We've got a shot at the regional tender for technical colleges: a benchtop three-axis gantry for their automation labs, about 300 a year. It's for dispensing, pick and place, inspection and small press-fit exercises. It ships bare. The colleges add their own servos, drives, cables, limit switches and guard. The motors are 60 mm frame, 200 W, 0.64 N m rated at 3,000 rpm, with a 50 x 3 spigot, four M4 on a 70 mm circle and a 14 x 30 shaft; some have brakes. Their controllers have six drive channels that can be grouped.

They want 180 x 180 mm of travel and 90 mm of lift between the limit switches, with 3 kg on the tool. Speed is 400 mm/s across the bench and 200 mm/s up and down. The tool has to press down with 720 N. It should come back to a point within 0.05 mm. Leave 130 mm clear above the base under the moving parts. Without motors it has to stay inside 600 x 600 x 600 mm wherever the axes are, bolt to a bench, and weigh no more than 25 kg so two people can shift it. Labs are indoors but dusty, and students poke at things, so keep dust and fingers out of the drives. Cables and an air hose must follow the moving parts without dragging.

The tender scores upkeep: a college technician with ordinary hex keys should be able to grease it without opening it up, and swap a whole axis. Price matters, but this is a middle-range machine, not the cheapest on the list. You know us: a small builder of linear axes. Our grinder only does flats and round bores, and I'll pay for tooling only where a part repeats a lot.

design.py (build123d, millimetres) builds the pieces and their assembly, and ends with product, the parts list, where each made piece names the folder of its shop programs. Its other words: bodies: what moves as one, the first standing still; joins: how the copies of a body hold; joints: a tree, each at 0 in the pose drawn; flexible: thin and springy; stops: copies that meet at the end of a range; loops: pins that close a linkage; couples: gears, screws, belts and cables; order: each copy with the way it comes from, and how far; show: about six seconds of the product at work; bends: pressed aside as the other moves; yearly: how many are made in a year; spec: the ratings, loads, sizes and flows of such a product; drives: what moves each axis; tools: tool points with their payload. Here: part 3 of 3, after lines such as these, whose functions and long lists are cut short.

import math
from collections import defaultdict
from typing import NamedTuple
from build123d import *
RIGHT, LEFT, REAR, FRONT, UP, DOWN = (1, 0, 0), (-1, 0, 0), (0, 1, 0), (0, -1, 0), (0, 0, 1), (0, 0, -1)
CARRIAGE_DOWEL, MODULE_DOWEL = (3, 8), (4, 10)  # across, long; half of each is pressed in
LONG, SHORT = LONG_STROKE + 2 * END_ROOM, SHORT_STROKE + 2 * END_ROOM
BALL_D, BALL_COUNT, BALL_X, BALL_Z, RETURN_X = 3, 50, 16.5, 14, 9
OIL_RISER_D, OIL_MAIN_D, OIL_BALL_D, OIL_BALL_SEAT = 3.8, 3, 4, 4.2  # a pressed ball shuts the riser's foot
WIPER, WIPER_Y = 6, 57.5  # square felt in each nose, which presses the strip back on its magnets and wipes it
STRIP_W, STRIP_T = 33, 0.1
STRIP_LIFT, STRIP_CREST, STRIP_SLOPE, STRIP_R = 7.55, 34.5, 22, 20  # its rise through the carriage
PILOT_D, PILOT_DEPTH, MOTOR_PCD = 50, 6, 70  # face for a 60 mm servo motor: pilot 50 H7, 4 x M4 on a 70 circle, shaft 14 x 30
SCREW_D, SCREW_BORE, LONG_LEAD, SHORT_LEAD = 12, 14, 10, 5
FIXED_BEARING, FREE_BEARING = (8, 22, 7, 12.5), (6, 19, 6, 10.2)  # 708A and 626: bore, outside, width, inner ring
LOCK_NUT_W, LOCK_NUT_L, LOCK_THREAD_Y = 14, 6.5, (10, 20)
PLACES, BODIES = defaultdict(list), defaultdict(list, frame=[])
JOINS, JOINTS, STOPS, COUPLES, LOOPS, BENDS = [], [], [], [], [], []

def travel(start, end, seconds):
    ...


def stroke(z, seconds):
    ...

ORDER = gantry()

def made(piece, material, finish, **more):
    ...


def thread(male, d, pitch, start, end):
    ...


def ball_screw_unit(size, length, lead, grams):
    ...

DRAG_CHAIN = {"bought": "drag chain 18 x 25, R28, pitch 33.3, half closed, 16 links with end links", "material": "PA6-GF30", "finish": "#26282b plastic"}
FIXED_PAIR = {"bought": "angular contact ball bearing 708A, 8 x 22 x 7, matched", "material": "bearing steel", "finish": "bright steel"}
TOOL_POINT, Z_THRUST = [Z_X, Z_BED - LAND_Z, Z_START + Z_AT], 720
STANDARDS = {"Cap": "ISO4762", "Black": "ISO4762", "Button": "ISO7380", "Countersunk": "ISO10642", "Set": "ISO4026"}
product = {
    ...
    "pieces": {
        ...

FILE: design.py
        **made("Carriage cover", "ABS", "black plastic"),
        **made("Window", "acrylic", "clear"),
        **made("Buffer", "TPU", "black rubber"),
        **ball_screw_unit("Long", LONG, LONG_LEAD, 290),
        **ball_screw_unit("Short", SHORT, SHORT_LEAD, 210),
        "708 inner ring": {**FIXED_PAIR, "grams": 4},
        "708 outer ring": {**FIXED_PAIR, "grams": 8},
        "626 inner ring": {"bought": "BEARING 626"},
        "626 outer ring": {"bought": "BEARING 626"},
        "Lock nut": {"bought": "bearing lock nut M8 x 1, 14 square, with set screw and brass pad", "material": "steel C45", "finish": "blackened steel", "grams": 7, "threads": [thread(False, FIXED_BEARING[0], 1, 0, -LOCK_NUT_L)]},
        "Circlip": {"bought": "shaft circlip DIN 471 6 x 0.7, groove 5.7 x 0.8", "material": "spring steel", "finish": "blackened spring steel", "grams": 0.143, "flexible": True},
        "Ball chain": {"bought": f"caged ball chain for linear guides, {BALL_COUNT} balls of 3 mm, G10, graded in size to take up the play", "material": "bearing steel", "finish": "bright steel", "grams": 5.7},
        "Wiper": {"bought": f"self-adhesive wool felt strip {WIPER} x {WIPER}, soft, cut to {STRIP_W}", "material": "felt", "finish": "black felt", "grams": 0.3},
        **{f"{size} magnetic tape": {"bought": f"self-adhesive magnetic tape 3 x 1, cut to {length - 1:.0f}", "material": "rubber", "finish": "dark brown rubber", "grams": round(length * 0.011, 1)} for size, length in (("Long", LONG), ("Short", SHORT))},
        **{f"{axis} strip": {"bought": f"magnetic stainless sealing strip for linear modules, {STRIP_W} x {STRIP_T} x {length - 1 + 2 * STRIP_LIFT * math.tan(math.radians(STRIP_SLOPE / 2)):.0f}, ends punched", "material": "stainless spring steel 301", "finish": "polished stainless steel", "grams": round(length * 0.026), "flexible": True}
           for axis, length in (("X", LONG), ("Y", LONG), ("Z", SHORT))},
        "Chain link": {**DRAG_CHAIN, "grams": 10},
        "Fixed end link": {**DRAG_CHAIN, "grams": 8},
        "Moving end link": {**DRAG_CHAIN, "grams": 8},
        "Foot bracket": {"bought": "die-cast corner bracket 6060 for profile of the 30 series", "material": "aluminium A380", "finish": "cast aluminium", "grams": 100},
        "Hammer nut": {"bought": "hammer nut for profile 30, slot 8, M6, steel", "material": "mild steel", "finish": "zinc steel", "grams": 3.2, "threads": [thread(False, 6, 1, 1.6, -4.2)]},
        "Dowel": {"bought": "ISO2338 {}x{}".format(*CARRIAGE_DOWEL)},
        "Module dowel": {"bought": "ISO2338 {}x{}".format(*MODULE_DOWEL)},
        "Ball plug": {"bought": f"BALL {OIL_BALL_D}"},
        "Stud": {"bought": "STUD M4x12"},
        "Nut M4": {"bought": "ISO10511 M4"},
        **{piece: {"bought": f"{STANDARDS[piece.split()[0]]} {piece.split()[2]}", "finish": "blackened steel" if piece in ("Black screw M5x16", "Button screw M6x12") else "stainless steel"} for piece in PLACES if " screw M" in piece},
    },
    "bodies": dict(BODIES),
    "joins": JOINS,
    "joints": JOINTS,
    "stops": STOPS,
    "couples": COUPLES,
    "loops": LOOPS,
    "bends": BENDS,
    "order": ORDER,
    "drives": [],
    "tools": [{"on": "Slider-4", "at": TOOL_POINT, "payload_kg": 3}],
    "show": stroke(90, 0.8) + travel((0, 0), (100, -130), 1.4) + stroke(0, 0.6) + stroke(90, 0.6) + travel((100, -130), (0, -130), 0.9) + travel((0, -130), (0, 0), 1.1) + stroke(0, 0.7),
    "spec": {"grams": 21000, "mates": [[f"Motor flange-{k + 1}", f"PCD {MOTOR_PCD}"] for k in range(4)],
             "loads": [{"on": "Slider-4", "newtons": Z_THRUST, "way": UP, "at": TOOL_POINT}]},
}
